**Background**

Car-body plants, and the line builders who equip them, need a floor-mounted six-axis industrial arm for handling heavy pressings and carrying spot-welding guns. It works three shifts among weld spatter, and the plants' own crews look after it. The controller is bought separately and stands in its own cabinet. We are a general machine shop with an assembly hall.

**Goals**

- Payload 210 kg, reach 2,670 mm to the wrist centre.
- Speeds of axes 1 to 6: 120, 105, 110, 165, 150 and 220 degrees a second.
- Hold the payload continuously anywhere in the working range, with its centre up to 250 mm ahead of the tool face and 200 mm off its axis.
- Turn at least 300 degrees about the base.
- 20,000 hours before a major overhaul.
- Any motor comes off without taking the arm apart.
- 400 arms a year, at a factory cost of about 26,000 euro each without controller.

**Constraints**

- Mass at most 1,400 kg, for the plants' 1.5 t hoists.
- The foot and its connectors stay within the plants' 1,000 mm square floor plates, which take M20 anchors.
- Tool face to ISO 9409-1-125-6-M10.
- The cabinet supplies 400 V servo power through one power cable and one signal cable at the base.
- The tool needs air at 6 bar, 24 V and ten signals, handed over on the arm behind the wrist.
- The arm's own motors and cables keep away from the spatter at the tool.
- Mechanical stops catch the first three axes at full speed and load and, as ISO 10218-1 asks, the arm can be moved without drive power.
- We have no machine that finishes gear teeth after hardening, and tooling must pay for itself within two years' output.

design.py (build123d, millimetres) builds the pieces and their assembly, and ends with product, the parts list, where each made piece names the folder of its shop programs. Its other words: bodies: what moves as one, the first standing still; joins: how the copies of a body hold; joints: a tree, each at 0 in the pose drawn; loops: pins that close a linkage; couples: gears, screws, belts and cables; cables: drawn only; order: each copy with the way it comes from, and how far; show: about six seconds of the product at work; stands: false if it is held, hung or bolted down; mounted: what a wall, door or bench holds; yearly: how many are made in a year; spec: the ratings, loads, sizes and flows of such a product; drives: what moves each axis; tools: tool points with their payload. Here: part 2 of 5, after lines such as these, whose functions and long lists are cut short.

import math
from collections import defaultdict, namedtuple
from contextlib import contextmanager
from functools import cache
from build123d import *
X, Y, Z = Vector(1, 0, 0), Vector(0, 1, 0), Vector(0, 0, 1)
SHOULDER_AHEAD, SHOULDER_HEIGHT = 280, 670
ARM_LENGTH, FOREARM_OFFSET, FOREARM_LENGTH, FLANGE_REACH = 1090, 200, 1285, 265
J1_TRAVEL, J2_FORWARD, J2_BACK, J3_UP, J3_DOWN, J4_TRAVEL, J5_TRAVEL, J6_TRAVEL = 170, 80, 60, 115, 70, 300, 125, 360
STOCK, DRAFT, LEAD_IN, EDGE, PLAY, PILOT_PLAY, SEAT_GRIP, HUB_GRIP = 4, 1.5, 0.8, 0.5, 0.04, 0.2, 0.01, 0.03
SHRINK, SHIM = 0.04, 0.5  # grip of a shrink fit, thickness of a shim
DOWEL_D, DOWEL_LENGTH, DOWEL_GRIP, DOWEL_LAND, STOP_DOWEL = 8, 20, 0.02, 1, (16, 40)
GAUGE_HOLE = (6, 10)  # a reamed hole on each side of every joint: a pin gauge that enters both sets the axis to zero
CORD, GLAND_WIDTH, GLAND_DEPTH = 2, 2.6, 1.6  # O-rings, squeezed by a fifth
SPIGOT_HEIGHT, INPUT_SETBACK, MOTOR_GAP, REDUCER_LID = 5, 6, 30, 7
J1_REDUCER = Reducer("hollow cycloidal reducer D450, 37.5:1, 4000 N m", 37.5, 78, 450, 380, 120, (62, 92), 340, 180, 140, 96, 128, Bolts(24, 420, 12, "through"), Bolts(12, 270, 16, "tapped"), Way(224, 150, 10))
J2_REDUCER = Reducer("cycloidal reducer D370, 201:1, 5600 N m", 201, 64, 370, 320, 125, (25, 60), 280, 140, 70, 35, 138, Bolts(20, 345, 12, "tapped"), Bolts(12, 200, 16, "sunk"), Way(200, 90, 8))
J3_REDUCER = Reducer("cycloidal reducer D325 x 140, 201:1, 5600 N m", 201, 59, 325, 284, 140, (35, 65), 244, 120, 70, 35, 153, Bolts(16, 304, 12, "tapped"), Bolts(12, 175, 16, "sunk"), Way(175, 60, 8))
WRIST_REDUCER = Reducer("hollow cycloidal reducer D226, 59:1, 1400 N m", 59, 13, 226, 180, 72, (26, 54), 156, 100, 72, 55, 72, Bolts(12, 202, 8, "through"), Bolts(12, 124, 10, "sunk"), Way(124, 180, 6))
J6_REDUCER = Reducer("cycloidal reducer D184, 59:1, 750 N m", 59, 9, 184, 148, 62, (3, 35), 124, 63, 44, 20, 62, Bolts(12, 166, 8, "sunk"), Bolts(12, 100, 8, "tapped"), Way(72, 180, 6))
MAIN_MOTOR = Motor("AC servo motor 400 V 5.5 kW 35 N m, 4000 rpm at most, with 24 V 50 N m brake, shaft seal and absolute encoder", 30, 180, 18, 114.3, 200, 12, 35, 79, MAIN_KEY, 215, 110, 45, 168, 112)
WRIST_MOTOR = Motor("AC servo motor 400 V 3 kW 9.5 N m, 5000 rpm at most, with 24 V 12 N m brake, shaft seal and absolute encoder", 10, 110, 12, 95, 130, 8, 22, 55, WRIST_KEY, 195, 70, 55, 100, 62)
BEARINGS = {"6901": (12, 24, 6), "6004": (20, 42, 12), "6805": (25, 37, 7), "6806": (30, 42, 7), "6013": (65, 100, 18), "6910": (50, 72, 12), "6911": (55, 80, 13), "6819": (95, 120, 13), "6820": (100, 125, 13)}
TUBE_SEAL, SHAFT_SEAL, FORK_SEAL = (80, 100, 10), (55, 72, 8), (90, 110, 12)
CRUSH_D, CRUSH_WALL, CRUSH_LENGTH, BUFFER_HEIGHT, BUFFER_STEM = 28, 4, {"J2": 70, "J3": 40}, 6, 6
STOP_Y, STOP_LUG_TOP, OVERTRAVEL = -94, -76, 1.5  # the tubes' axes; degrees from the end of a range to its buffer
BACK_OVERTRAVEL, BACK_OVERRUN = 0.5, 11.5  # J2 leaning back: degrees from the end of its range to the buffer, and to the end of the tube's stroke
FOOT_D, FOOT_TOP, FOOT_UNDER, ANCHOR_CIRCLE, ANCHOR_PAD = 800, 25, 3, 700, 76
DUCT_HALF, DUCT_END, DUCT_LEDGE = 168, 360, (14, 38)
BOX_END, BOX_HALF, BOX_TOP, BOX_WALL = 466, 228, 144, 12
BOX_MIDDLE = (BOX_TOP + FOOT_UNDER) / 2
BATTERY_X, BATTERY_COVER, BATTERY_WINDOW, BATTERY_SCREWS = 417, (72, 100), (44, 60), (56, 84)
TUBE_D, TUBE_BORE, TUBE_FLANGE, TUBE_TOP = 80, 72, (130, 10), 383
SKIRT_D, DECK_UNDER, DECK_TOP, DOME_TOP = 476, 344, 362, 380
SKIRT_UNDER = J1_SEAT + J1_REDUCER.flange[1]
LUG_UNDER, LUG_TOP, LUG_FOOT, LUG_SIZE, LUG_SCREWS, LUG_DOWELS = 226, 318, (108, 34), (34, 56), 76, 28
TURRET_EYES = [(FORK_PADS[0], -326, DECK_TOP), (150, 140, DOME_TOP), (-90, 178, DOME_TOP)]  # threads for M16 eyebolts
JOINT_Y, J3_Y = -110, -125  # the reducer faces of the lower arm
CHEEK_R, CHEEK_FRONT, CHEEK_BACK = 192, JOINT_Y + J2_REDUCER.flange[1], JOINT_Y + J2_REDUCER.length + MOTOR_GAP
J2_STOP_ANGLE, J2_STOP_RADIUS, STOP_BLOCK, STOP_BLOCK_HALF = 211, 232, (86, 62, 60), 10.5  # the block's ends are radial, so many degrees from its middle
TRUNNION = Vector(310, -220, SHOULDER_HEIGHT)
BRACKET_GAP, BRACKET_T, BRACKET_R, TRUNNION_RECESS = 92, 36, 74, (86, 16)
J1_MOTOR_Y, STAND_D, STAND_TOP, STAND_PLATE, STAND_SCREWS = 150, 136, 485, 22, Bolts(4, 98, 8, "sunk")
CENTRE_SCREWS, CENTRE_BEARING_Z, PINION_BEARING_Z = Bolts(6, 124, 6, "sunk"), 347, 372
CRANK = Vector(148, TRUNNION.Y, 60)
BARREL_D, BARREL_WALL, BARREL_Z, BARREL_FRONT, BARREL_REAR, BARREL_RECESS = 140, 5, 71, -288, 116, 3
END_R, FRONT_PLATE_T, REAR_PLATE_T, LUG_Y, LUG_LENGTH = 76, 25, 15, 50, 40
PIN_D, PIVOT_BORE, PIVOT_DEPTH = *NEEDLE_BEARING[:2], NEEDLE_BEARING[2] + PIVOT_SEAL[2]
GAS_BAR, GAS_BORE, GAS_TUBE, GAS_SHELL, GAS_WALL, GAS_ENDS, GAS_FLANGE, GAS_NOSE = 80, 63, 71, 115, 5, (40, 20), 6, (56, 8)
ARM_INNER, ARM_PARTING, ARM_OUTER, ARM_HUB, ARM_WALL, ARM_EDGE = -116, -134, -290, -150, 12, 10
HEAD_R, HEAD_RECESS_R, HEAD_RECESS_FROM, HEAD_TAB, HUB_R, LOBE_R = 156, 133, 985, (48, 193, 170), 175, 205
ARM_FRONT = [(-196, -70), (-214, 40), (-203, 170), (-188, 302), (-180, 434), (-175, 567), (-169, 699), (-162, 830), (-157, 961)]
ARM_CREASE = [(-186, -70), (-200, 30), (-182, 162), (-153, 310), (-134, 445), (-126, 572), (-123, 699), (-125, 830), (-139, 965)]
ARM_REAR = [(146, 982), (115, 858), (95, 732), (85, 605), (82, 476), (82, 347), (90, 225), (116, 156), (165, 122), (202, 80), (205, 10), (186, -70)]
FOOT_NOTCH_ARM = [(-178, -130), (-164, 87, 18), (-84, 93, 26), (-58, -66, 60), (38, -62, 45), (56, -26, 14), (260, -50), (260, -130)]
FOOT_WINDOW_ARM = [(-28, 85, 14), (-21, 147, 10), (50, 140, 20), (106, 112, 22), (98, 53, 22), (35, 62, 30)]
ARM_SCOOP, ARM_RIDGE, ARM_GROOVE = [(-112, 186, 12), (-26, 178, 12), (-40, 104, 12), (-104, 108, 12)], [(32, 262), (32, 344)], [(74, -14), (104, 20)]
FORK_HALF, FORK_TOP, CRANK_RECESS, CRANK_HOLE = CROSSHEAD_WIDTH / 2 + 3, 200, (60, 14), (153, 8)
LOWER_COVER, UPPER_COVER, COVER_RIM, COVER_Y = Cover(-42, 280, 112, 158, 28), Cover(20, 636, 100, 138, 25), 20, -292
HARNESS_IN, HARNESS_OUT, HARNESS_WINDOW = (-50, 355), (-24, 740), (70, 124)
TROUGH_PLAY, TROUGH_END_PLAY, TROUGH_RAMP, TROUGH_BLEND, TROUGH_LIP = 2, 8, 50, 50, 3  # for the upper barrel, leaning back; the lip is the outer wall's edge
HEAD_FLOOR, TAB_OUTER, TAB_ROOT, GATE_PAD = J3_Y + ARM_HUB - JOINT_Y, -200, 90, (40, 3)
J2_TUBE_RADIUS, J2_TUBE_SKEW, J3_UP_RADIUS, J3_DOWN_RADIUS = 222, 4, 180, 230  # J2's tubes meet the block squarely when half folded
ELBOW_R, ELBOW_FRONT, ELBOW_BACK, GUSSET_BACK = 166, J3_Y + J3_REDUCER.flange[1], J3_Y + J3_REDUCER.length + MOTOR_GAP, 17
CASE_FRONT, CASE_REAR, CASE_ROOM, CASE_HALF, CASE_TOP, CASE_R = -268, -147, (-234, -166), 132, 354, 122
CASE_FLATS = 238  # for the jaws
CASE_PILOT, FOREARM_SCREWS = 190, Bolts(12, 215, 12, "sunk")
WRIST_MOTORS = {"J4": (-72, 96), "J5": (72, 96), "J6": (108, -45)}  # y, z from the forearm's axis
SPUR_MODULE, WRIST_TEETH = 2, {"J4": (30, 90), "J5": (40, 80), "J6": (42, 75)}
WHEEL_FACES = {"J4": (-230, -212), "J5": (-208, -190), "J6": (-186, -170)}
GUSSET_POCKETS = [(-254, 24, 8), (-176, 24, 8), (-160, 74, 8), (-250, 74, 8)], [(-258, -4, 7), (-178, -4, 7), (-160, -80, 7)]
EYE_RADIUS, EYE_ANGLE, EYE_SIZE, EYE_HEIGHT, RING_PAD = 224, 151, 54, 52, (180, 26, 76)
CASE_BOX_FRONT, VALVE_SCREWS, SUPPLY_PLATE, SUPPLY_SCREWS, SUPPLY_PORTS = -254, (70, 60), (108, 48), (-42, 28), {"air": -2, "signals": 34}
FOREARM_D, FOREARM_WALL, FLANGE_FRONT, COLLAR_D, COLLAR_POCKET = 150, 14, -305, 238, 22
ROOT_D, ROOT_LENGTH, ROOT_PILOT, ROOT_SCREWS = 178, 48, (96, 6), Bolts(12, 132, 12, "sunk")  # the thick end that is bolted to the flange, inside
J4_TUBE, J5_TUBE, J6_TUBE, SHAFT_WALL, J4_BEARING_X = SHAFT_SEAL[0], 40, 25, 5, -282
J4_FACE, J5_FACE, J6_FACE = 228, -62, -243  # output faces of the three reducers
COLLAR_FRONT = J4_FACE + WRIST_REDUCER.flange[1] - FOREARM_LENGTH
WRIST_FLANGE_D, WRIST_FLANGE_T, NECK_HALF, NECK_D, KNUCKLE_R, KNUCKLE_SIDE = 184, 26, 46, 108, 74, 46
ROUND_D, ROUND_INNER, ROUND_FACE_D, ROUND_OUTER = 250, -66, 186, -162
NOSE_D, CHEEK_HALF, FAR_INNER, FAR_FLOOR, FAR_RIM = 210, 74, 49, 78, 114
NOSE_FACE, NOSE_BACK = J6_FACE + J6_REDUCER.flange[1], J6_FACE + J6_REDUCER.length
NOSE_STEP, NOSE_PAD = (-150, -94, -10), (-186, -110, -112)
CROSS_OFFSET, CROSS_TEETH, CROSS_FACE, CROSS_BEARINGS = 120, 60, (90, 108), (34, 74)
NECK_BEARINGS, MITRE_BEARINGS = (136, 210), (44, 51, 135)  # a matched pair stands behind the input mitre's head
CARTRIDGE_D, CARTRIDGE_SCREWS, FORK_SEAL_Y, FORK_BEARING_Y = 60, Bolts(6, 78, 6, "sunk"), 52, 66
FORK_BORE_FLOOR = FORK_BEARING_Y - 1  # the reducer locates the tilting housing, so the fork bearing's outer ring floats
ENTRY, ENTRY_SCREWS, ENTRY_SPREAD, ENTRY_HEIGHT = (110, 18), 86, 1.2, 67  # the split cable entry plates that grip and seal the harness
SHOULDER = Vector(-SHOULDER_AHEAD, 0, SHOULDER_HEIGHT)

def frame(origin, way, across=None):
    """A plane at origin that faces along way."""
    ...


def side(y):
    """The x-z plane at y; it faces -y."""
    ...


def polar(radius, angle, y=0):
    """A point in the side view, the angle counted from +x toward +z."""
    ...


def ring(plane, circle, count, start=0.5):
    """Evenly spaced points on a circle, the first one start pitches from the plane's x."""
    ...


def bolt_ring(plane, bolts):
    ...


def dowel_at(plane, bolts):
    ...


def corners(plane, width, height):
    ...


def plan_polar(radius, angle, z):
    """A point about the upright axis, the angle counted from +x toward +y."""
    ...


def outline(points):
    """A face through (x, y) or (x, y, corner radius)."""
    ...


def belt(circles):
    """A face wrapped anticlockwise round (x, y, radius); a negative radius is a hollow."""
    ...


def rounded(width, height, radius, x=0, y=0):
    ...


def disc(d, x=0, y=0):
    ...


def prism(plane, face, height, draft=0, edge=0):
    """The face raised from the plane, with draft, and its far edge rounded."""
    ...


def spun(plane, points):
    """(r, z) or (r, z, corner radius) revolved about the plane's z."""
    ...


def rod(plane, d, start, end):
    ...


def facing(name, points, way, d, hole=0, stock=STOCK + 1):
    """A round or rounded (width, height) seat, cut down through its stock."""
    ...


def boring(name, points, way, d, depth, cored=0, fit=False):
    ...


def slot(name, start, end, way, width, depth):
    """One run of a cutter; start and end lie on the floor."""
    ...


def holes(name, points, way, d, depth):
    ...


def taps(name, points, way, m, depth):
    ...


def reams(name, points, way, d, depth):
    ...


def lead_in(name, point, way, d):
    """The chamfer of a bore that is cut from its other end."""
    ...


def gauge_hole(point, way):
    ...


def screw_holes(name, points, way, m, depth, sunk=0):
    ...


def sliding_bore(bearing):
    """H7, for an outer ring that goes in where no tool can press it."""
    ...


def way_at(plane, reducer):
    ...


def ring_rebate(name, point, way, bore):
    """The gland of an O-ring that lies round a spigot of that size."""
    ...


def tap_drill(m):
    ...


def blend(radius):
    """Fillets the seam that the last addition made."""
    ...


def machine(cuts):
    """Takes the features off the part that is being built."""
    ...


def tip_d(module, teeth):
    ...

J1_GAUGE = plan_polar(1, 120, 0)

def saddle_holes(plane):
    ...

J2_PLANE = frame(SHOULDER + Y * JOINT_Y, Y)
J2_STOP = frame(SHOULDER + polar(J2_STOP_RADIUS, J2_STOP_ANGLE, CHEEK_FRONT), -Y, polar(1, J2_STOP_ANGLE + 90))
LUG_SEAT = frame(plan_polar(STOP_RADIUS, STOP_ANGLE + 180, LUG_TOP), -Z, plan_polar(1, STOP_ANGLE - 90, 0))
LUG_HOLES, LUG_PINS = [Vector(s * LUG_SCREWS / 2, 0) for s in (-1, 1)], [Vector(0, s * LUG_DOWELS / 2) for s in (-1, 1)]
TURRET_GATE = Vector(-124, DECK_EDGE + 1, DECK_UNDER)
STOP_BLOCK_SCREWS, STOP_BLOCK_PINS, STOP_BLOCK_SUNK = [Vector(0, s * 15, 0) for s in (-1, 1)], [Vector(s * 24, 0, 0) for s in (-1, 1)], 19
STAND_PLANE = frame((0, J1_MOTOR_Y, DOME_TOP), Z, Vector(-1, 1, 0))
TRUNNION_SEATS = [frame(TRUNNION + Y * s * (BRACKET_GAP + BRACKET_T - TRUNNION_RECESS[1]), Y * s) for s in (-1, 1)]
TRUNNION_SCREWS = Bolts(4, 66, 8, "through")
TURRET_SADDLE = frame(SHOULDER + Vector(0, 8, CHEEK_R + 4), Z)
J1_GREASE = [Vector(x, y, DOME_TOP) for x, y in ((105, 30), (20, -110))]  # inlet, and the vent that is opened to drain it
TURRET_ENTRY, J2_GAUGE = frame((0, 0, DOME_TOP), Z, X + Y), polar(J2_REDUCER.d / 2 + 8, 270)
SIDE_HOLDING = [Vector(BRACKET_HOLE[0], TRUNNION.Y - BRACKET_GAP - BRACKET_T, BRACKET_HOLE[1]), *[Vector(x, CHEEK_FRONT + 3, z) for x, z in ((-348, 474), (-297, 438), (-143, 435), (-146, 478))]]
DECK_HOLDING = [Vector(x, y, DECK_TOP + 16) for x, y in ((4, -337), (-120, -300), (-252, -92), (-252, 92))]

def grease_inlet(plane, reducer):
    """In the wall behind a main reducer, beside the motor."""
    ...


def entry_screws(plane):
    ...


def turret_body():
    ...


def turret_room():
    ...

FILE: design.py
def turret_cuts():
    skirt, front, back = frame((0, 0, SKIRT_UNDER), Z), J2_PLANE.offset(J2_REDUCER.flange[1]), J2_PLANE.offset(J2_REDUCER.length + MOTOR_GAP)
    roof = Vector(0, 0, CENTRE_BEARING_Z)
    cuts = [
        facing("J1 reducer seat", [skirt.origin], -Z, SKIRT_D, J1_REDUCER.pilot - 12),
        boring("J1 pilot", [skirt.origin], -Z, J1_REDUCER.pilot, 30, J1_REDUCER.pilot - 12, fit=True),
        facing("stop lug seat", [LUG_SEAT.origin], -Z, (LUG_FOOT[0] + 14, LUG_SIZE[1] + 26)),
        facing("centre bearing boss", [roof], -Z, 150, 72, 3),
        boring("centre gear bearing", [roof], -Z, sliding_bore("6820"), BEARINGS["6820"][2], 72, fit=True),
        boring("bearing relief", [roof + Z * 13], -Z, 114, 5, 72),
        boring("cable tube way", [roof + Z * 18], -Z, TUBE_D + 6, 16, 72),
        boring("cable tube seal", [TURRET_ENTRY.origin], Z, *TUBE_SEAL[1:], 84, fit=True),
        facing("motor stand seat", [STAND_PLANE.origin], Z, STAND_D + 10, 60),
        ring_rebate("motor stand O-ring", STAND_PLANE.origin, Z, BEARINGS["6911"][1]),
        boring("pinion bearing", [STAND_PLANE.origin - Z * GLAND_DEPTH], Z, BEARINGS["6911"][1], DOME_TOP - GLAND_DEPTH - PINION_BEARING_Z, 60, fit=True),
        boring("pinion way", [Vector(0, J1_MOTOR_Y, PINION_BEARING_Z)], Z, 70, 28, 60),
        facing("J2 reducer seat", [front.origin], -Y, J2_REDUCER.d + 4, J2_REDUCER.pilot - 10),
        boring("J2 pilot", [front.origin], -Y, J2_REDUCER.pilot, J2_REDUCER.length - J2_REDUCER.flange[1] + 2, J2_REDUCER.pilot - 10, fit=True),
        boring("J2 motor pilot", [back.offset(2 - MOTOR_GAP).origin], -Y, MAIN_MOTOR.spigot, MOTOR_GAP + STOCK - 1, 104, fit=True),  # in one set-up with the reducer's
        slot("stub of the gate", TURRET_GATE + Vector(-32, 0, 8), TURRET_GATE + Vector(32, 0, 8), -Y, 20, 7),
        facing("stop block seat", [J2_STOP.origin], -Y, 132, stock=3),
        facing("J2 motor seat", [back.origin], Y, J2_REDUCER.d + 4, 104),
        lead_in("J2 motor pilot", back.origin, Y, MAIN_MOTOR.spigot),
        taps("J1 case screws", bolt_ring(skirt, J1_REDUCER.case), -Z, 12, 24),
        taps("stop lug", [LUG_SEAT.from_local_coords(p) for p in LUG_HOLES], -Z, 16, 27),
        reams("stop lug", [LUG_SEAT.from_local_coords(p) for p in LUG_PINS], -Z, STOP_DOWEL[0], STOP_DOWEL[1] / 2),
        taps("eyebolts", [Vector(p) for p in TURRET_EYES], Z, 16, 28),
        taps("cable entry", entry_screws(TURRET_ENTRY), Z, 5, 9),
        gauge_hole(J1_GAUGE * SKIRT_D / 2 + Z * (SKIRT_UNDER + 20), J1_GAUGE),
        gauge_hole(SHOULDER + J2_GAUGE + Y * (CHEEK_FRONT + 3), -Y),
        taps("motor stand", bolt_ring(STAND_PLANE, STAND_SCREWS), Z, 8, 16),
        taps("J1 grease", J1_GREASE, Z, 8, 10),
        holes("J1 grease ways", J1_GREASE, Z, tap_drill(8), 38),
        *screw_holes("J2 case screws", bolt_ring(back, J2_REDUCER.case), Y, 12, CHEEK_BACK - CHEEK_FRONT),
        taps("J2 motor", ring(back, MAIN_MOTOR.circle, 4), Y, 12, 15),
        taps("J2 grease", [grease_inlet(J2_PLANE, J2_REDUCER)], Y, 8, MOTOR_GAP - 4),
        taps("stop block", [J2_STOP.from_local_coords(p) for p in STOP_BLOCK_SCREWS], -Y, 12, 22),
        reams("stop block", [J2_STOP.from_local_coords(p) for p in STOP_BLOCK_PINS], -Y, STOP_DOWEL[0], STOP_DOWEL[1] / 2),
        taps("harness saddle", saddle_holes(TURRET_SADDLE), Z, 6, 12),
        holes("holding holes", DECK_HOLDING, Z, 9, 62),
        holes("holding holes", SIDE_HOLDING[:1], -Y, 9, BRACKET_T + 1),
        holes("holding holes", SIDE_HOLDING[1:], -Y, 9, 46),
        holes("holding holes", [p + Y * (CHEEK_BACK - CHEEK_FRONT - 6) for p in SIDE_HOLDING[1:]], Y, 9, 46),
        holes("holding holes", [SIDE_HOLDING[0] + Y * 2 * (BRACKET_GAP + BRACKET_T)], Y, 9, BRACKET_T + 1),
    ]
    for seat in TRUNNION_SEATS:
        cuts += [
            boring("trunnion recess", [seat.offset(TRUNNION_RECESS[1]).origin], seat.z_dir, *TRUNNION_RECESS),
            boring("trunnion bore", [seat.origin], seat.z_dir, PIVOT_BORE, BRACKET_T - TRUNNION_RECESS[1] + 1, fit=True),
            taps("trunnion pin", bolt_ring(seat, TRUNNION_SCREWS), seat.z_dir, 8, 23),
        ]
    return cuts


@cache
def make_turret():
    with BuildPart() as part:
        add(turret_body())
        add(turret_room(), mode=Mode.SUBTRACT)
        machine(turret_cuts())
    return part.part


# ================================================================ lower arm
ARM_J2, ARM_J3 = frame((0, JOINT_Y, 0), Y), frame((0, J3_Y, ARM_LENGTH), Y)
# A stop lies square to the radius at its angle about its centre. Its buffer's face is so far from that radius, toward sense, and its seat lies behind
Stop = namedtuple("Stop", "axis centre angle sense radius face")
J2_FACE = -J2_TUBE_RADIUS * math.tan(math.radians(J2_TUBE_SKEW))
J2_SPAN = STOP_BLOCK_HALF + J2_TUBE_SKEW
FORWARD_STOP = Stop("J2", Vector(), J2_STOP_ANGLE - J2_FORWARD - OVERTRAVEL - J2_SPAN, -1, J2_TUBE_RADIUS, J2_FACE)
BACK_STOP = Stop("J2", Vector(), J2_STOP_ANGLE + J2_BACK + BACK_OVERTRAVEL + J2_SPAN, 1, J2_TUBE_RADIUS, J2_FACE)
DOWN_STOP = Stop("J3", Z * ARM_LENGTH, EYE_ANGLE + J3_DOWN + OVERTRAVEL, 1, J3_DOWN_RADIUS, EYE_SIZE / 2)  # it meets the elbow's lifting lug
UP_STOP = Stop("J3", Vector(), 90 + J3_UP + OVERTRAVEL, 1, J3_UP_RADIUS, HEAD_TAB[0] / 2 - 1)  # on the elbow; it meets the tab on the arm's head
ARM_STOPS = (FORWARD_STOP, BACK_STOP, DOWN_STOP)
# Plans of their lugs, and of the feet that two of them stand on, from the seat's middle: outward, backward, corner radius
FORWARD_LUG = [(-28, 0, 6), (24, 0, 6), (16, 58, 14), (-36, 58, 14)]
BACK_LUG = [(-58, 0, 10), (19, 0, 5), (11, 28, 30), (-62, 80, 30), (-104, 70, 10)]
BACK_FOOT = [(-90, -80, 10), (-22, -80, 10), (33, -4, 24), (20, 36, 30), (-58, 92, 30), (-112, 104, 10), (-140, 80, 10)]
DOWN_LUG = [(-22, 0, 6), (22, 0, 6), (22, 64, 14), (-34, 64, 14)]
UP_LUG = [(-45, 0, 3), (18, 0, 4), (14, 24, 20), (-18, 72, 80), (-76, 118, 16), (-112, 70, 3)]
UP_FOOT = [(-40, -38, 3), (10, -38, 10), (17, 12, 4), (-44, 12, 3)]
ARM_WINDOWS = [frame((x, ARM_INNER, z), Y) for x, z in (HARNESS_IN, HARNESS_OUT)]
# The upper saddle stands beside its window, so that the harness crosses to the elbow outside the circle that the gusset sweeps
ARM_SADDLES = [frame(ARM_WINDOWS[0].origin + Z * 100, Y), frame(ARM_WINDOWS[1].origin + X * 74, Y, Z)]
ARM_OUTLETS = [frame(way_at(plane, unit) + Y * (ARM_HUB - JOINT_Y), -Y) for plane, unit in ((ARM_J2, J2_REDUCER), (ARM_J3, J3_REDUCER))]
# Holes for the screws that hold the casting on the table
ARM_HOLDING = [Vector(LOWER_COVER.x - 26, ARM_INNER, LOWER_COVER.z + z) for z in (-40, -6)] + [Vector(UPPER_COVER.x + x, ARM_INNER, UPPER_COVER.z - 24) for x in (-18, 2)]
CRANK_SEAT = frame(Vector(CRANK.X, ARM_OUTER + CRANK_RECESS[1], CRANK.Z), -Y)
CRANK_BORE = 113


def arm_outline(y, front, head, inset):
    """Front edge, head and rear edge of the lower arm at one depth."""
    left, right = Vector(-head, y, ARM_LENGTH), Vector(head, y, ARM_LENGTH)
    up, down = [Vector(x, y, z) for x, z in front] + [left], [right] + [Vector(x - inset, y, z) for x, z in ARM_REAR]
    runs = lambda points: [sum(math.dist(a, b) for a, b in zip(points[:k], points[1:])) for k in range(len(points))]
    return Wire([
        Edge.make_spline(up, [Vector(-0.2, 0, 1), Z], parameters=runs(ARM_FRONT + [(-HEAD_R, ARM_LENGTH)]), scale=False),
        Edge.make_three_point_arc(left, Vector(0, y, ARM_LENGTH + head), right),
        Edge.make_spline(down, [-Z, Vector(-0.3, 0, -1)], parameters=runs([(HEAD_R, ARM_LENGTH)] + ARM_REAR), scale=False),
        Edge.make_line(down[-1], up[0]),
    ])


def cover_plane(cover):
    return frame((cover.x, COVER_Y, cover.z), -Y)


def cover_screws(cover):
    return cover.width - 2 * COVER_RIM + 10, cover.height - 2 * COVER_RIM + 14


def stop_seat(stop, draft=0):
    """Where the crush tube stands, on a face with that draft."""
    back = polar(stop.sense, stop.angle + 90)
    origin = stop.centre + polar(stop.radius, stop.angle, STOP_Y) + back * (stop.face + BUFFER_HEIGHT + CRUSH_LENGTH[stop.axis])
    return frame(origin, Y * math.tan(math.radians(draft)) - back, polar(1, stop.angle))


def lug_plan(stop, points, grow=0):
    """In the side view; the seat's edge lies further forward by grow."""
    seat = stop_seat(stop)
    spots = [seat.from_local_coords((out, 0, grow - back)) for out, back, _ in points]
    return outline([(spot.X, spot.Z, point[2]) for spot, point in zip(spots, points)])


def on_parting(plan, *levels):
    """A boss of the lower arm, with its draft from the parting to each of these y."""
    return [prism(side(ARM_PARTING), plan, ARM_PARTING - y, DRAFT, 3) for y in levels]


def arm_lug(stop, points):
    return on_parting(lug_plan(stop, points, (STOP_Y - ARM_PARTING) * math.tan(math.radians(DRAFT))), STOP_LUG_TOP)


def reducer_room(plane, reducer, floor):
    """What the lugs leave free round a reducer's case."""
    neck, flange, step = reducer.pilot / 2 + 4, reducer.d / 2 + 4, reducer.flange[0] - 3
    return spun(plane, [(0, floor), (neck, floor, 4), (neck + 1, step), (flange, step, 4), (flange + 1, step + 30), (0, step + 30)])


@cache
def arm_body():
    half, top, flare = HEAD_TAB[0] / 2, ARM_LENGTH + HEAD_TAB[1], HEAD_TAB[2] / 2
    with BuildPart() as part:
        inner = arm_outline(ARM_INNER, [(x + 1, z) for x, z in ARM_FRONT], HEAD_R - 1, 1)
        shank = Solid.make_loft([inner, arm_outline(ARM_PARTING, ARM_FRONT, HEAD_R, 0), arm_outline(ARM_OUTER, ARM_CREASE, HEAD_R - 5, 4)], ruled=True)
        faces = shank.faces().sort_by(Axis.Y)
        add(shank.fillet(ARM_EDGE, faces[0].edges() + faces[-1].edges()))
        # the head: the tab on top is the lug of the up stop; the rim falls away toward it, round a deep recess
        tab = outline([(-flare, top - 80, 5), (flare, top - 80, 5), (half, top - 29, 26), (half, top, 8), (-half, top, 8), (-half, top - 29, 26)])
        add(on_parting(tab, TAB_OUTER - 16))
        add(on_parting((tab & rounded(TAB_ROOT, 2 * HEAD_R, 0, 0, top)).face(), STOP_LUG_TOP - 2))  # its flanks end blunt beside the reducer
        rim = [(ARM_OUTER - 10, 960), (ARM_OUTER - 1, 985), (-272, 1100, 200), (TAB_OUTER - 2, 1205, 30), (TAB_OUTER, 1300), (-320, 1300)]
        add(prism(Plane.YZ.offset(-200), outline(rim), 400), mode=Mode.SUBTRACT)
        recess = disc(2 * HEAD_RECESS_R - 8, 0, ARM_LENGTH) - rounded(400, 200, 0, 0, HEAD_RECESS_FROM - 96) - disc(200, 4, ARM_LENGTH + 174)
        recess = recess.face().fillet_2d(16, recess.vertices().filter_by(lambda v: abs(v.X) < 110))
        add(prism(side(HEAD_FLOOR), recess, HEAD_FLOOR - ARM_OUTER + 5, -2), mode=Mode.SUBTRACT)
        # the lugs that stand on the shank's inner face
        for stop, points in ((FORWARD_STOP, FORWARD_LUG), (DOWN_STOP, DOWN_LUG)):
            add(arm_lug(stop, points))
            blend(8)
        # the hub with its lobe and the lug of the back stop; the pad of the gate
        lobe = belt([(0, 0, HUB_R), *[(*tuple(polar(LOBE_R - 80, a))[::2], 80) for a in (232, 258, 284, 310)]])
        for plan in (lobe, lug_plan(BACK_STOP, BACK_FOOT)):
            add(on_parting(plan, ARM_HUB - 1, ARM_INNER + 1))
        add(arm_lug(BACK_STOP, BACK_LUG))
        blend(6)
        add(on_parting(rounded(GATE_PAD[0], 30, 4, 0, top + GATE_PAD[1] + STOCK - 15), ARM_HUB, ARM_INNER + 2))
        add([reducer_room(ARM_J2, J2_REDUCER, STOCK), reducer_room(ARM_J3, J3_REDUCER, STOCK)], mode=Mode.SUBTRACT)
        add(prism(ARM_J2.offset(-12), disc(J2_REDUCER.hub + 2), 12 + STOCK, DRAFT))
        for cover in (LOWER_COVER, UPPER_COVER):
            add(prism(cover_plane(cover).offset(-8), rounded(cover.width + 2, cover.height + 2, cover.radius), 8 + STOCK, DRAFT))
        # the outer face: a scoop under the lower cover, a ridge beside it, and a groove toward the crank
        add(prism(side(ARM_OUTER + 4), outline(ARM_SCOOP), 6, -40), mode=Mode.SUBTRACT)
        add(prism(side(ARM_OUTER + 1), belt([(*p, 7) for p in ARM_RIDGE]), 5, 30))
        add(prism(side(ARM_OUTER + 3), belt([(*p, 3) for p in ARM_GROOVE]), 5, -30), mode=Mode.SUBTRACT)
    return part.part


def barrel_trough():
    """The room that the upper barrel swings into while the back stop folds, and the wall behind it"""
    trunnion = polar(TRUNNION.X + SHOULDER_AHEAD, J2_BACK + BACK_OVERRUN, TRUNNION.Y)
    way = (trunnion - CRANK).normalized()
    axis = frame(trunnion + way.cross(Y) * BARREL_Z, way)
    front, rear = BARREL_FRONT - FRONT_PLATE_T - TROUGH_END_PLAY, BARREL_REAR + REAR_PLATE_T + TROUGH_END_PLAY
    nose, barrel, plate = GAS_NOSE[0] / 2 + TROUGH_PLAY, BARREL_D / 2 + TROUGH_PLAY, END_R + TROUGH_PLAY
    stations = [(plate, BARREL_FRONT, TROUGH_BLEND), (barrel, BARREL_FRONT + TROUGH_RAMP, 0), (barrel, BARREL_REAR - TROUGH_RAMP, 0), (plate, BARREL_REAR, 0), (plate, rear, TROUGH_END_PLAY)]
    # the outer wall ends in a blunt lip, which runs out gently toward the crank
    lip = TRUNNION.Y - ARM_OUTER - TROUGH_LIP
    edge = [(-math.sqrt(r**2 - lip**2), z, corner) for r, z, corner in [(plate, front - ARM_WALL, TROUGH_BLEND), *stations]]
    with BuildPart() as trough:
        add(spun(axis, [(0, front - END_R), (nose, front - END_R), (nose, front), (plate, front, TROUGH_END_PLAY), *stations, (0, rear)]))
        add(prism(frame(axis.origin - Y * (lip - ARM_WALL), -Y, axis.x_dir), outline([(nose, front - END_R), *edge, (nose, rear)]), 2 * ARM_WALL))
    start, end = front - 3 * ARM_WALL, rear + ARM_WALL
    wall = [(r + ARM_WALL, z) for r, z, _ in [(plate, start, 0), *stations[:-1], (plate, end, 0)]]
    return trough.part, spun(axis, [(0, start), *wall, (0, end)])


@cache
def arm_room():
    """The hollow of the shank with its windows, and the fork and the trough for the balancer."""
    def section(y, front):
        inside = lambda points, low, high: [p for p in points if low < p[1] < high]
        up = [Vector(x + ARM_WALL + 2, y, z) for x, z in inside(front, 100, 900)] + [Vector(front[-1][0] + ARM_WALL + 4, y, 955)]
        down = [Vector(x, y, z) for x, z in ((118, 955), (97, 858), (77, 732), (67, 605), (62, 476), (42, 347), (36, 260), (36, 160))]
        return Wire([Edge.make_spline(up), Edge.make_line(up[-1], down[0]), Edge.make_spline(down), Edge.make_line(down[-1], up[0])])

    fork, (trough, trough_wall) = TRUNNION.Y - FORK_HALF, barrel_trough()
    with BuildPart() as part:
        add(Solid.make_loft([section(ARM_INNER - ARM_WALL, ARM_FRONT), section(ARM_OUTER + ARM_WALL, ARM_CREASE)], ruled=True))
        add(trough_wall, mode=Mode.SUBTRACT)
        add(prism(side(fork), outline([(-168, -130), (260, -130), (260, FORK_TOP), (-150, FORK_TOP)]), -2 * FORK_HALF))
        add(prism(side(fork + 1), outline([(-167, -129), (92, -129), (92, 120, 30), (20, FORK_TOP - 1), (-149, FORK_TOP - 1)]), fork + 1 - ARM_HUB + 2))
        add(prism(side(ARM_HUB - 2), outline(FOOT_NOTCH_ARM), 160), clean=False)
        add(prism(side(fork + 2), outline(FOOT_WINDOW_ARM), 60), clean=False)
        add(prism(Plane.YZ.offset(-240), outline([(ARM_HUB - 2, -64), (ARM_OUTER - 20, -8), (ARM_OUTER - 20, -128), (ARM_HUB - 2, -128)]), 80))
        for cover in (LOWER_COVER, UPPER_COVER):
            add(prism(cover_plane(cover).offset(-30), rounded(cover.width - 2 * COVER_RIM, cover.height - 2 * COVER_RIM - 6, 22), 50))
        add([prism(window.offset(-24), rounded(*HARNESS_WINDOW, 30), 40) for window in ARM_WINDOWS])
        # the wall is thick behind the stop lugs and the seat of the J3 reducer
        for plan in (rounded(160, 110, 12, -10, FORK_TOP + 31), outline([(-180, 800), (-40, 800, 20), (-30, 915, 20), (140, 915), (140, 970), (-180, 970)])):
            add(prism(side(ARM_INNER - 4), plan, ARM_INNER - ARM_HUB - 4), mode=Mode.SUBTRACT)
        add(trough)
    return part.part


def arm_cuts():
    tab = ARM_LENGTH + HEAD_TAB[1] + GATE_PAD[1] + 10
    cuts = [
        slot("end of the tab", (-45, ARM_HUB - 4, tab), (45, ARM_HUB - 4, tab), Y, 20, 42),
        boring("crank pin recess", [CRANK_SEAT.offset(CRANK_RECESS[1]).origin], -Y, *CRANK_RECESS),
        boring("crank pin bore", [CRANK_SEAT.origin], -Y, PIN_D, CRANK_BORE, fit=True),
        taps("crank pin screw", [CRANK_SEAT.offset(-CRANK_BORE).origin], -Y, 16, 28),
        taps("puller", [Vector(CRANK_HOLE[0], ARM_OUTER, CRANK_HOLE[1])], -Y, 8, 14),
        taps("eyebolt", [Vector(0, TAB_OUTER + 26, ARM_LENGTH + HEAD_TAB[1])], Z, 16, 24),
        holes("grease outlets", [port.offset(2).origin for port in ARM_OUTLETS], -Y, tap_drill(8), JOINT_Y - ARM_HUB + 3),
        taps("grease outlets", [port.offset(2).origin for port in ARM_OUTLETS], -Y, 8, 13),
        reams("zero gauge", [J2_GAUGE + Y * (ARM_INNER + 1)], Y, GAUGE_HOLE[0], ARM_INNER - ARM_HUB + 4),
        gauge_hole((HEAD_R, ARM_PARTING, ARM_LENGTH), X),
        holes("holding holes", ARM_HOLDING[:2], Y, 9, ARM_INNER - ARM_HUB + 1),
        holes("holding holes", ARM_HOLDING[2:], Y, 9, ARM_WALL + 1),
        *[taps("crush tube", [seat.origin], seat.z_dir, 8, 15) for seat in [stop_seat(stop, DRAFT) for stop in ARM_STOPS]],
    ]
    for name, plane, reducer, seat in (("J2", ARM_J2, J2_REDUCER, J2_REDUCER.hub + 4), ("J3", ARM_J3, J3_REDUCER, J3_REDUCER.pilot + 4)):
        cuts += [
            facing(f"{name} carrier seat", [plane.origin], Y, seat),
            boring(f"{name} pilot", [plane.origin], Y, reducer.spigot, SPIGOT_HEIGHT + 1, fit=True),
            taps(f"{name} carrier bolts", bolt_ring(plane, reducer.carrier), Y, 16, 25),
            reams(f"{name} dowel", dowel_at(plane, reducer.carrier), Y, DOWEL_D, DOWEL_LENGTH / 2),
        ]
    for cover in (LOWER_COVER, UPPER_COVER):
        cuts += [facing("cover seat", [cover_plane(cover).origin], -Y, (cover.width + 4, cover.height + 4)), taps("cover", corners(cover_plane(cover), *cover_screws(cover)), -Y, 5, 9)]
    return cuts + [taps("harness saddle", saddle_holes(plane), Y, 6, ARM_WALL + 2) for plane in ARM_SADDLES]


@cache
def make_lower_arm():
    with BuildPart() as part:
        add(arm_body())
        add(arm_room(), mode=Mode.SUBTRACT)
        machine(arm_cuts())
    return part.part


# ================================================================ elbow housing
ELBOW_J3 = frame((0, J3_Y, 0), Y)
CASE_AXIS = frame((0, 0, FOREARM_OFFSET), X)
MOTOR_SEATS = {axis: frame((CASE_REAR, y, FOREARM_OFFSET + z), X) for axis, (y, z) in WRIST_MOTORS.items()}
ELBOW_SADDLE = frame((-221, GUSSET_BACK, 10), Y)
LIFTING_EYE = frame(polar(EYE_RADIUS, EYE_ANGLE, ELBOW_FRONT - EYE_HEIGHT), -Y, polar(1, EYE_ANGLE))
CASE_GREASE = [frame((-200, 72, CASE_TOP), Z), frame((-186, 167, 155), Y)]
SUPPLY_SEAT, SUPPLY_HOLES = frame((CASE_BOX_FRONT, 152, 324), -X), [Vector(SUPPLY_SCREWS[0], s * SUPPLY_SCREWS[1] / 2) for s in (-1, 1)]
PILOT_BEARING = MOTOR_SEATS["J4"].offset(CASE_ROOM[0] - CASE_REAR)  # the long J4 pinion has a bearing of its own at its tip


@cache
def elbow_body():
    rear, gusset = CASE_REAR + STOCK, outline([(CASE_FRONT + 3, 110), (CASE_FRONT - 12, -18, 14), (-124, -148, 30), (-40, -110), (-40, 150), (-160, 232)])
    with BuildPart() as part:
        add(spun(frame((0, 0, 0), Y), [(0, ELBOW_FRONT - STOCK), (ELBOW_R - 1, ELBOW_FRONT - STOCK), (ELBOW_R + 0.7, 0), (ELBOW_R, ELBOW_BACK + STOCK), (0, ELBOW_BACK + STOCK)]))
        # gusset under the forearm, which falls from the gear case to the reducer
        add([prism(side(0), gusset, height, DRAFT, 6) for height in (-ELBOW_FRONT - 3, -GUSSET_BACK)])
        blend(3)
        case = spun(CASE_AXIS, [(0, CASE_FRONT - STOCK), (CASE_R + 1, CASE_FRONT - STOCK), (CASE_R + 1, CASE_FRONT + 16, 10), (CASE_R - 11, CASE_REAR - 6, 8), (CASE_R - 30, CASE_REAR - 1), (0, CASE_REAR - 1)])
        add(case & prism(Plane.XY, rounded(600, CASE_FLATS, 0), CASE_TOP))
        back = Plane.YZ.offset(rear)
        add(prism(back, outline([(-CASE_HALF, 240, 10), (CASE_HALF, 240), (CASE_HALF, CASE_TOP, 10), (-CASE_HALF, CASE_TOP, 10)]), CASE_BOX_FRONT - rear, 0, 6))
        add(prism(back, rounded(118, 160, 10, WRIST_MOTORS["J6"][0], 176), -87, 0, 6))
        add(prism(side(-CASE_HALF + 8), rounded(76, 66, 8, -204, 296), 12, -20), mode=Mode.SUBTRACT)
        add(prism(LIFTING_EYE.offset(-EYE_HEIGHT - 10), rounded(EYE_SIZE, EYE_SIZE, 10), EYE_HEIGHT + 10, 0, 4))
        blend(6)
        # the lug of the up stop, which stands clear round the reducer's flange
        add(prism(side(-4), lug_plan(UP_STOP, UP_LUG), CRUSH_D / 2 - STOP_Y - 2, 0, 2))
        add(prism(side(-10), lug_plan(UP_STOP, UP_FOOT), -12 - STOP_LUG_TOP, 0, 2))
        add(spun(frame(Vector(), Y), [(0, J3_Y), (ELBOW_R + 4, J3_Y), (ELBOW_R + 4, ELBOW_FRONT - STOCK, 4), (0, ELBOW_FRONT - STOCK)]), mode=Mode.SUBTRACT)
        # a rib from the lifting lug to the ring, and a pad beside it; the arm's stop lug passes over both
        add(prism(LIFTING_EYE.offset(-EYE_HEIGHT - 10), rounded(EYE_RADIUS - ELBOW_R + 6, EYE_SIZE - 6, 6, (ELBOW_R - 6 - EYE_RADIUS) / 2), 15, 0, 3))
        add(prism(side(ELBOW_FRONT + 10), rounded(*RING_PAD[1:], 10, -RING_PAD[0] + 4, -6), 16, 0, 3))
    return part.part

@cache
def elbow_room():
    front, rear = CASE_ROOM
    with BuildPart() as part:
        add(rod(ELBOW_J3, J3_REDUCER.pilot - 2 * STOCK, 30, J3_REDUCER.length + 3))
        add(rod(ELBOW_J3, MAIN_MOTOR.spigot - 2 * STOCK, 100, J3_REDUCER.length + MOTOR_GAP + 20))
        for pocket in GUSSET_POCKETS:
            add(prism(side(GUSSET_BACK + 7), outline(pocket), 64, 0, 5))
        add(rod(CASE_AXIS, CASE_PILOT - 2 * STOCK, CASE_FRONT - 20, front + 1))
        add(rod(CASE_AXIS, CASE_PILOT + 4, front, rear))
        for axis, seat in MOTOR_SEATS.items():
            add(rod(seat, tip_d(SPUR_MODULE, WRIST_TEETH[axis][0]) + 14, min(WHEEL_FACES[axis][0] - 4, -206) - CASE_REAR, rear - CASE_REAR))
            add(rod(seat, WRIST_MOTOR.spigot - 2 * STOCK, rear - CASE_REAR - 2, 20))
    return part.part


def elbow_cuts():
    front, back = ELBOW_J3.offset(J3_REDUCER.flange[1]), ELBOW_J3.offset(J3_REDUCER.length + MOTOR_GAP)
    mouth, wall = CASE_AXIS.offset(CASE_FRONT), CASE_AXIS.offset(CASE_ROOM[1])
    seats = list(MOTOR_SEATS.values())
    return [
        facing("J3 reducer seat", [front.origin], -Y, J3_REDUCER.d + 6, J3_REDUCER.pilot - 10, STOCK + 3),
        boring("J3 pilot", [front.origin], -Y, J3_REDUCER.pilot, J3_REDUCER.length - J3_REDUCER.flange[1] + 2, J3_REDUCER.pilot - 10, fit=True),
        boring("J3 motor pilot", [back.offset(2 - MOTOR_GAP).origin], -Y, MAIN_MOTOR.spigot, MOTOR_GAP + STOCK - 1, 104, fit=True),  # in one set-up with the reducer's
        boring("lifting eye", [LIFTING_EYE.origin], -Y, 32, 3),
        taps("lifting eye", [LIFTING_EYE.origin], -Y, 24, 40),  # for a swivel hoist ring
        facing("J3 motor seat", [back.origin], Y, 2 * ELBOW_R + 4, 104),
        lead_in("J3 motor pilot", back.origin, Y, MAIN_MOTOR.spigot),
        facing("forearm seat", [mouth.origin], -X, 2 * CASE_R + 6, CASE_PILOT - 10),
        ring_rebate("forearm O-ring", mouth.origin, -X, CASE_PILOT),
        boring("forearm pilot", [mouth.offset(GLAND_DEPTH).origin], -X, CASE_PILOT, CASE_ROOM[0] - CASE_FRONT, CASE_PILOT - 10, fit=True),
        boring("J6 wheel bearing", [wall.origin], -X, sliding_bore("6004"), BEARINGS["6004"][2] + SHIM, fit=True),
        *[slot("upper motor seats", (CASE_REAR, -175, z), (CASE_REAR, 200, z), X, 63, STOCK + 1) for z in (268, 326)],
        *[slot("lower motor seat", (CASE_REAR, y, 268), (CASE_REAR, y, 100), X, 63, STOCK + 1) for y in (79, 138)],
        boring("wrist motor pilots", [s.origin for s in seats], X, WRIST_MOTOR.spigot, CASE_REAR - CASE_ROOM[1] + 1, 86, fit=True),
        boring("J4 pinion bearing", [PILOT_BEARING.origin], X, sliding_bore("6901"), BEARINGS["6901"][2] + 3, fit=True),
        *screw_holes("J3 case screws", bolt_ring(back, J3_REDUCER.case), Y, 12, ELBOW_BACK - ELBOW_FRONT, 13),
        taps("J3 motor", ring(back, MAIN_MOTOR.circle, 4), Y, 12, 15),
        taps("J3 grease", [grease_inlet(ELBOW_J3, J3_REDUCER)], Y, 8, MOTOR_GAP - 4),
        taps("forearm screws", bolt_ring(mouth, FOREARM_SCREWS), -X, 12, 21),
        reams("forearm dowel", dowel_at(mouth, FOREARM_SCREWS), -X, DOWEL_D, DOWEL_LENGTH / 2),
        taps("wrist motors", [p for s in seats for p in ring(s, WRIST_MOTOR.circle, 4)], X, 8, 10),
        *[taps("gear case grease", [plane.origin], plane.z_dir, 8, depth) for plane, depth in zip(CASE_GREASE, (13, 14))],
        taps("crush tube", [stop_seat(UP_STOP).origin], stop_seat(UP_STOP).z_dir, 8, 15),
        taps("harness saddle", saddle_holes(ELBOW_SADDLE), Y, 6, 12),
        taps("accessories", corners(frame((CASE_BOX_FRONT + 49, 0, CASE_TOP), Z), *VALVE_SCREWS), Z, 8, 12),
        taps("accessories", [SUPPLY_SEAT.from_local_coords(p) for p in SUPPLY_HOLES], -X, 5, 10),
        taps("accessories", [Vector(4 - RING_PAD[0], ELBOW_FRONT - 6, z) for z in (-26, 14)], -Y, 6, 10),
        gauge_hole((ELBOW_R + 0.5, -10, 0), X),
    ]


@cache
def make_elbow_housing():
    with BuildPart() as part:
        add(elbow_body())
        add(elbow_room(), mode=Mode.SUBTRACT)
        machine(elbow_cuts())
    return part.part


# ================================================================ forearm, along z
COLLAR_FACE, ROOT_FACE = Plane.XY.offset(COLLAR_FRONT), Plane.XY.offset(FLANGE_FRONT)
COLLAR_GREASE = frame(plan_polar(COLLAR_D / 2, 60, COLLAR_FRONT + COLLAR_POCKET - 4), plan_polar(1, 60, 0))
COLLAR_THROAT = J4_TUBE + 9


@cache
def forearm_body():
    r, collar, root, front, rear = FOREARM_D / 2, COLLAR_D / 2, ROOT_D / 2, COLLAR_FRONT, FLANGE_FRONT
    return spun(Plane.XY, [
        (0, front - STOCK), (collar - 4, front - STOCK), (collar - 4, front + 10), (collar, front + 13), (collar, front + 37, 4), (r + 8, front + 53, 14), (r, front + 80, 60),
        (r, rear - ROOT_LENGTH - 22, 100), (r + 4, rear - 26, 20), (root, rear - 14, 4), (root, rear + STOCK), (0, rear + STOCK),
    ])


@cache
def forearm_room():
    bore, pocket, throat, root = FOREARM_D / 2 - FOREARM_WALL, WRIST_REDUCER.pilot / 2 - STOCK, COLLAR_THROAT / 2 - STOCK, ROOT_PILOT[0] / 2 - STOCK
    front, rear, floor = COLLAR_FRONT, FLANGE_FRONT, COLLAR_FRONT + COLLAR_POCKET - STOCK
    return spun(Plane.XY, [
        (0, front - 20), (pocket, front - 20), (pocket, floor, 3), (throat, floor), (throat, front + 38, 3), (bore - 6, front + 42, 14), (bore, front + 90, 60),
        (bore, rear - ROOT_LENGTH - 40, 40), (root, rear - ROOT_LENGTH, 20), (root, rear + 20), (0, rear + 20),
    ])


def forearm_cuts():
    """The root is cut first; the forearm then stands on that face and pilot while the collar is cut."""
    floor, pilot = COLLAR_FACE.offset(COLLAR_POCKET), WRIST_REDUCER.pilot
    return [
        facing("root face", [ROOT_FACE.origin], Z, ROOT_D + 2, ROOT_PILOT[0] - 10),
        boring("root pilot", [ROOT_FACE.origin], Z, ROOT_PILOT[0], ROOT_PILOT[1] + 2, ROOT_PILOT[0] - 10, fit=True),
        taps("root screws", bolt_ring(ROOT_FACE, ROOT_SCREWS), Z, ROOT_SCREWS.m, 33),
        reams("root dowel", dowel_at(ROOT_FACE, ROOT_SCREWS), Z, DOWEL_D, DOWEL_LENGTH / 2),
        facing("J4 reducer seat", [COLLAR_FACE.origin], -Z, COLLAR_D, pilot - 10),
        boring("J4 pilot", [COLLAR_FACE.origin], -Z, pilot, COLLAR_POCKET, COLLAR_THROAT - 10, fit=True),
        boring("J4 shaft seal", [floor.origin], -Z, *SHAFT_SEAL[1:], COLLAR_THROAT - 10, fit=True),
        boring("J4 shaft way", [floor.offset(SHAFT_SEAL[2]).origin], -Z, COLLAR_THROAT, 12, COLLAR_THROAT - 10),
        taps("J4 case screws", bolt_ring(COLLAR_FACE, WRIST_REDUCER.case), -Z, 8, 22),
        taps("J4 grease", [COLLAR_GREASE.origin], COLLAR_GREASE.z_dir, 8, 11),
        holes("J4 grease", [COLLAR_GREASE.origin], COLLAR_GREASE.z_dir, tap_drill(8), (COLLAR_D - pilot) / 2 + 1),
        gauge_hole((0, COLLAR_D / 2, COLLAR_FRONT + 28), Y),
    ]


@cache
def make_forearm():
    with BuildPart() as part:
        add(forearm_body())
        add(forearm_room(), mode=Mode.SUBTRACT)
        machine(forearm_cuts())
    return part.part


# ================================================================ wrist castings
J4_PLANE, J5_PLANE, J6_PLANE = frame((J4_FACE, 0, 0), X), frame((0, J5_FACE, 0), -Y), frame((J6_FACE, 0, 0), X)
ALONG, ACROSS, CROSS_B = frame((0, 0, 0), X), frame((0, 0, 0), Y), frame((-CROSS_OFFSET, 0, 0), Y)
ROUND_RIM = J5_FACE - WRIST_REDUCER.flange[1] + 0.5
GEAR_COVER_PLAN = (CROSS_OFFSET + 2 * CHEEK_HALF - 4, 2 * CHEEK_HALF, 45)
GEAR_COVER_SCREWS = [(x, s * z) for x, z in ((CROSS_OFFSET / 2 + 53, 55), (0, 62), (-CROSS_OFFSET / 2 - 53, 55)) for s in (-1, 1)]
GEAR_COVER_PLANE = frame((-CROSS_OFFSET / 2, FAR_RIM, 0), Y)
NECK_OUTLET, NOSE_OUTLET = frame((100, 45, 0), Y), frame((NOSE_BACK + 2, 0, -NOSE_D / 2), -Z)
J4_OUTLET = frame((J4_FACE - WRIST_FLANGE_T / 2, -WRIST_FLANGE_D / 2, 0), -Y)
# The J5 carrier is turned so that its grease way lies under the knuckle, where a key reaches the plug
J5_CARRIER_ANGLE, J5_WAY_DEPTH = 60, 10
J5_CARRIER = frame(J5_PLANE.origin, -Y, polar(1, J5_CARRIER_ANGLE))
J5_OUTLET = frame(polar(KNUCKLE_R, J5_CARRIER_ANGLE + WRIST_REDUCER.way.angle, J5_FACE + J5_WAY_DEPTH), polar(1, J5_CARRIER_ANGLE + WRIST_REDUCER.way.angle), Y)


@cache
def wrist_body_body():
    def section(width, half, radius, y=0):
        """Across the neck, with draft from the parting."""
        flank = lambda s: [(y + s * (width / 2 - 1), -s * half, radius), (y + s * (width / 2 + 0.3), 0), (y + s * (width / 2 - 1), s * half, radius)]
        return outline(flank(1) + flank(-1))

    flange = J4_FACE - WRIST_FLANGE_T
    with BuildPart() as part:
        add(spun(ACROSS, [(0, J5_FACE - STOCK), (KNUCKLE_R, J5_FACE - STOCK), (KNUCKLE_R, -31, 8), (KNUCKLE_R - 12, -8, 12), (KNUCKLE_R - 13, KNUCKLE_SIDE + STOCK), (0, KNUCKLE_SIDE + STOCK)]))
        root, end = section(102, NECK_HALF, 22, -6), section(NECK_D - 6, NECK_D / 2 - 3, 42)
        add(prism(Plane.YZ.offset(20), root, 85))
        blend(3)
        add(Solid.make_loft([(Plane.YZ.offset(x) * face).outer_wire() for x, face in ((105, root), (172, end))], ruled=True))
        add(spun(ALONG, [(0, 132), (NECK_D / 2 - 9, 132), (NECK_D / 2 + 1, 168, 10), (NECK_D / 2 + 2, flange - 3, 8), (WRIST_FLANGE_D / 2, flange, 4), (WRIST_FLANGE_D / 2, J4_FACE + STOCK), (0, J4_FACE + STOCK)]))
        blend(10)
    return part.part


@cache
def wrist_body_room():
    with BuildPart() as part:
        add(spun(ACROSS, [(0, J5_FACE - 20), (46, J5_FACE - 20), (46, -18), (38, -14), (37, 12), (32, 20), (32, 35.5), (26, 35.5), (26, KNUCKLE_SIDE + 20), (0, KNUCKLE_SIDE + 20)]))
        add(rod(ALONG, 70, 0, J4_FACE + 20))
    return part.part


def wrist_body_cuts():
    far = ACROSS.offset(KNUCKLE_SIDE)
    return [
        facing("J5 carrier seat", [J5_PLANE.origin], -Y, 2 * KNUCKLE_R + 2, 90),
        boring("J5 pilot", [J5_PLANE.origin], -Y, WRIST_REDUCER.spigot, 44, 90, fit=True),
        facing("cartridge seat", [far.origin], Y, 2 * KNUCKLE_R - 22, 50),
        boring("cartridge bore", [far.origin], Y, CARTRIDGE_D, 12, 50, fit=True),
        facing("J4 carrier seat", [J4_PLANE.origin], X, WRIST_FLANGE_D + 2, 68),
        boring("J4 pilot", [J4_PLANE.origin], X, WRIST_REDUCER.spigot, SPIGOT_HEIGHT + 1, 68, fit=True),
        boring("bevel pinion bearings", [J4_PLANE.offset(-6).origin], X, sliding_bore("6911"), J4_FACE - 6 - NECK_BEARINGS[0], 68, fit=True),
        taps("J5 carrier bolts", bolt_ring(J5_PLANE, WRIST_REDUCER.carrier), -Y, 10, 18),
        reams("J5 dowel", dowel_at(J5_CARRIER, WRIST_REDUCER.carrier), -Y, DOWEL_D, DOWEL_LENGTH / 2),
        holes("J5 grease way", [way_at(J5_CARRIER, WRIST_REDUCER)], -Y, WRIST_REDUCER.way.d, J5_WAY_DEPTH + 1),
        taps("J5 grease outlet", [J5_OUTLET.origin], J5_OUTLET.z_dir, 8, 10),
        taps("cartridge screws", bolt_ring(far, CARTRIDGE_SCREWS), Y, 6, 14),
        taps("J4 carrier bolts", bolt_ring(J4_PLANE, WRIST_REDUCER.carrier), X, 10, 17),
        taps("grease outlet", [NECK_OUTLET.offset(1).origin], Y, 8, 14),
        reams("J4 dowel", dowel_at(J4_PLANE, WRIST_REDUCER.carrier), X, DOWEL_D, DOWEL_LENGTH / 2),
        holes("J4 grease way", [way_at(J4_PLANE, WRIST_REDUCER)], X, WRIST_REDUCER.way.d, WRIST_FLANGE_T / 2 + 1),
        holes("J4 grease outlet", [J4_OUTLET.origin], -Y, tap_drill(8), (WRIST_FLANGE_D - WRIST_REDUCER.way.circle) / 2 + 2),
        taps("J4 grease outlet", [J4_OUTLET.origin], -Y, 8, 11),
        gauge_hole((J4_OUTLET.origin.X, 0, WRIST_FLANGE_D / 2), Z),
        gauge_hole((0, J5_FACE + 14, KNUCKLE_R), Z),
    ]


@cache
def make_wrist_body():
    with BuildPart() as part:
        add(wrist_body_body())
        add(wrist_body_room(), mode=Mode.SUBTRACT)
        machine(wrist_body_cuts())
    return part.part


@cache
def tilting_body():
    nose, r = NOSE_FACE - STOCK, NOSE_D / 2
    with BuildPart() as part:
        add(spun(ACROSS, [(0, ROUND_RIM - STOCK), (ROUND_D / 2, ROUND_RIM - STOCK), (ROUND_D / 2, ROUND_INNER, 5), (0, ROUND_INNER)]))
        add(spun(ALONG, [(0, nose), (J6_REDUCER.d / 2 + 1, nose), (r, NOSE_BACK - 6, 20), (r, NOSE_BACK + 12, 8), (56, -128, 12), (40, -100), (0, -100)]))
        # the near cheek runs on from the round housing to the nose; a bridge joins it to the far cheek,
        # and is the hard stop of J5: it meets the neck 3 degrees past each end of the range
        cheek = prism(side(ROUND_INNER - 1), outline([(-40, -r - 6), (-40, r + 6), (NOSE_BACK - 2, r - 1), (NOSE_BACK - 2, 1 - r)]), 34, 0, 12)
        add(cheek & spun(ALONG, [(0, NOSE_BACK + 2), (r - 2, NOSE_BACK + 2), (r + 18, NOSE_BACK + 32, 60), (r + 55, -90), (r + 55, 0), (0, 0)]))
        add(prism(side(ROUND_INNER - 10), outline([(-60, -2), (-60, 2), (-100, 53, 12), (-150, 64), (-150, -64), (-100, -53, 12)]), ROUND_INNER - 20 - FAR_INNER))
        add(prism(GEAR_COVER_PLANE.offset(STOCK), rounded(*GEAR_COVER_PLAN), FAR_INNER - FAR_RIM - STOCK, 0, 5))
        add(spun(CROSS_B, [(0, KNUCKLE_SIDE - 12), (50, KNUCKLE_SIDE - 12), (57, KNUCKLE_SIDE - 3), (57, FAR_INNER + 6), (0, FAR_INNER + 6)]))  # a boss round the cartridge's flange
        # a pad under the near cheek, and a step in the nose above it
        (front, rear, under), (back, floor, top) = NOSE_PAD, NOSE_STEP
        add(prism(side(ROUND_INNER + 2), rounded(rear - front, 50, 8, (front + rear) / 2, under + 25), 26, 0, 4))
        add(prism(side(floor), outline([(nose - 5, top), (back - 6, top, 10), (back + 12, -90), (nose - 5, -90)]), 20, -10), mode=Mode.SUBTRACT)
        add(spun(ACROSS, [(0, ROUND_INNER), (KNUCKLE_R + 4, ROUND_INNER), (KNUCKLE_R + 4, -28), (KNUCKLE_R - 8, -5), (KNUCKLE_R - 8, FAR_INNER), (0, FAR_INNER)]), mode=Mode.SUBTRACT)
    return part.part


@cache
def tilting_room():
    with BuildPart() as part:
        add(rod(J5_PLANE, WRIST_REDUCER.pilot - 2 * STOCK, 3, 40))
        add(rod(J5_PLANE, WRIST_REDUCER.d - 2 * STOCK, WRIST_REDUCER.flange[0] + STOCK, 75))
        add([rod(plane, tip_d(SPUR_MODULE, CROSS_TEETH) + 6, FAR_FLOOR + 2, FAR_RIM + 20) for plane in (ACROSS, CROSS_B)])
        add([rod(ACROSS, FORK_SEAL[0] - STOCK, FAR_INNER - 1, FAR_RIM), rod(ACROSS, FORK_SEAL[1] - 2 * STOCK, FORK_SEAL_Y + STOCK, FAR_RIM)])
        add([rod(CROSS_B, CARTRIDGE_D - 2 * STOCK, 0, FAR_RIM), rod(CROSS_B, CARTRIDGE_D + 3, -56, 12), rod(frame((-143, 0, 0), Y), 52, -80, 0)])
        add(rod(ALONG, J6_REDUCER.pilot - 2 * STOCK, NOSE_FACE - 20, NOSE_BACK - 1))
        add(rod(ALONG, 62, NOSE_FACE, 8 - CROSS_OFFSET))
        add(spun(ALONG, [(0, NOSE_FACE), (68, NOSE_FACE), (68, NOSE_BACK + 9, 8), (28, -133), (0, -133)]) - rod(CROSS_B, 100, 16, FAR_RIM) - rod(CROSS_B, 170, 40, FAR_RIM))
    return part.part


def tilting_cuts():
    rim, shoulder, nose = frame((0, ROUND_RIM, 0), -Y), J5_PLANE.offset(WRIST_REDUCER.flange[0]), ALONG.offset(NOSE_FACE)
    seat = CROSS_B.offset(KNUCKLE_SIDE)
    return [
        facing("round cover rim", [rim.origin], -Y, ROUND_D + 2, WRIST_REDUCER.d - 10),
        boring("J5 flange room", [rim.origin], -Y, WRIST_REDUCER.d + 2, shoulder.origin.Y - ROUND_RIM, WRIST_REDUCER.pilot - 10),
        boring("J5 pilot", [shoulder.origin], -Y, WRIST_REDUCER.pilot, ROUND_INNER - shoulder.origin.Y + 2, WRIST_REDUCER.pilot - 10, fit=True),
        facing("gear cover rim", [GEAR_COVER_PLANE.origin], Y, (GEAR_COVER_PLAN[0] + 2, GEAR_COVER_PLAN[1] + 2)),
        facing("gear room floor", [p.offset(FAR_FLOOR).origin for p in (ACROSS, CROSS_B)], Y, tip_d(SPUR_MODULE, CROSS_TEETH) + 4, 50, 3),
        boring("fork bearing", [Y * FAR_FLOOR], Y, sliding_bore("6819"), FAR_FLOOR - FORK_BORE_FLOOR, FORK_SEAL[1] - 10, fit=True),
        boring("fork seal", [Y * FORK_BORE_FLOOR], Y, FORK_SEAL[1], FORK_BORE_FLOOR - FORK_SEAL_Y, FORK_SEAL[0] - 6, fit=True),
        boring("cartridge way", [Y * FORK_SEAL_Y], Y, FORK_SEAL[0] + 4, FORK_SEAL_Y - FAR_INNER + 0.5, FORK_SEAL[0] - 6),
        boring("cartridge flange room", [CROSS_B.offset(FAR_FLOOR).origin], Y, 96, FAR_FLOOR - KNUCKLE_SIDE, 50),
        boring("cartridge bore", [seat.origin], Y, CARTRIDGE_D, 36, 50, fit=True),
        facing("J6 reducer seat", [nose.origin], -X, NOSE_D + 2, J6_REDUCER.pilot - 10),
        boring("J6 pilot", [nose.origin], -X, J6_REDUCER.pilot, NOSE_BACK - NOSE_FACE + 3, 60, fit=True),
        taps("J5 case screws, blind", [p for p in bolt_ring(shoulder, WRIST_REDUCER.case) if p.X < 0], -Y, 8, 15),
        taps("J5 case screws, through", [p for p in bolt_ring(shoulder, WRIST_REDUCER.case) if p.X > 0], -Y, 8, 25),
        taps("gear cover", [GEAR_COVER_PLANE.from_local_coords(p) for p in GEAR_COVER_SCREWS], Y, 5, 12),
        taps("cartridge screws", bolt_ring(seat, CARTRIDGE_SCREWS), Y, 6, 14),
        taps("grease outlet", [NOSE_OUTLET.origin], -Z, 8, 11),
        holes("grease outlet", [NOSE_OUTLET.origin], -Z, tap_drill(8), (NOSE_D - J6_REDUCER.pilot) / 2 + 1),
        taps("J6 case screws", bolt_ring(nose, J6_REDUCER.case), -X, 8, 15),
        gauge_hole((0, ROUND_INNER - 14, ROUND_D / 2), Z),
        gauge_hole((NOSE_BACK + 2, 0, NOSE_D / 2), Z),
    ]


@cache
def make_tilting_housing():
    with BuildPart() as part:
        add(tilting_body())
        add(tilting_room(), mode=Mode.SUBTRACT)
        machine(tilting_cuts())
    return part.part


# ================================================================ small castings
BOX_REAR = frame((BOX_END, 0, BOX_MIDDLE), X)
BOX_SIZE = (2 * BOX_HALF, BOX_TOP - FOOT_UNDER)
PLATE_SCREWS = [(y, s * (BOX_SIZE[1] - BOX_WALL) / 2) for y in range(-200, 201, 80) for s in (-1, 1)] + [(s * (BOX_HALF - 7), 0) for s in (-1, 1)]
BOX_ENTRY, BOX_ENTRY_HOLE = frame((DUCT_END, 0, ENTRY_HEIGHT), -X), 76
BATTERY_PLANE = frame((BATTERY_X, 2 - BOX_HALF, BOX_MIDDLE + 5), -Y)
STAND_HEIGHT = STAND_TOP - DOME_TOP


def in_box(point):
    """A point of the robot in the connector box's own frame, whose z points to the rear."""
    return BOX_REAR.to_local_coords(Vector(point))


@cache
def box_body():
    return prism(Plane.XY.offset(STOCK), rounded(BOX_SIZE[0] + 1, BOX_SIZE[1] + 2, 6), DUCT_END - BOX_END - 2 * STOCK, 1)
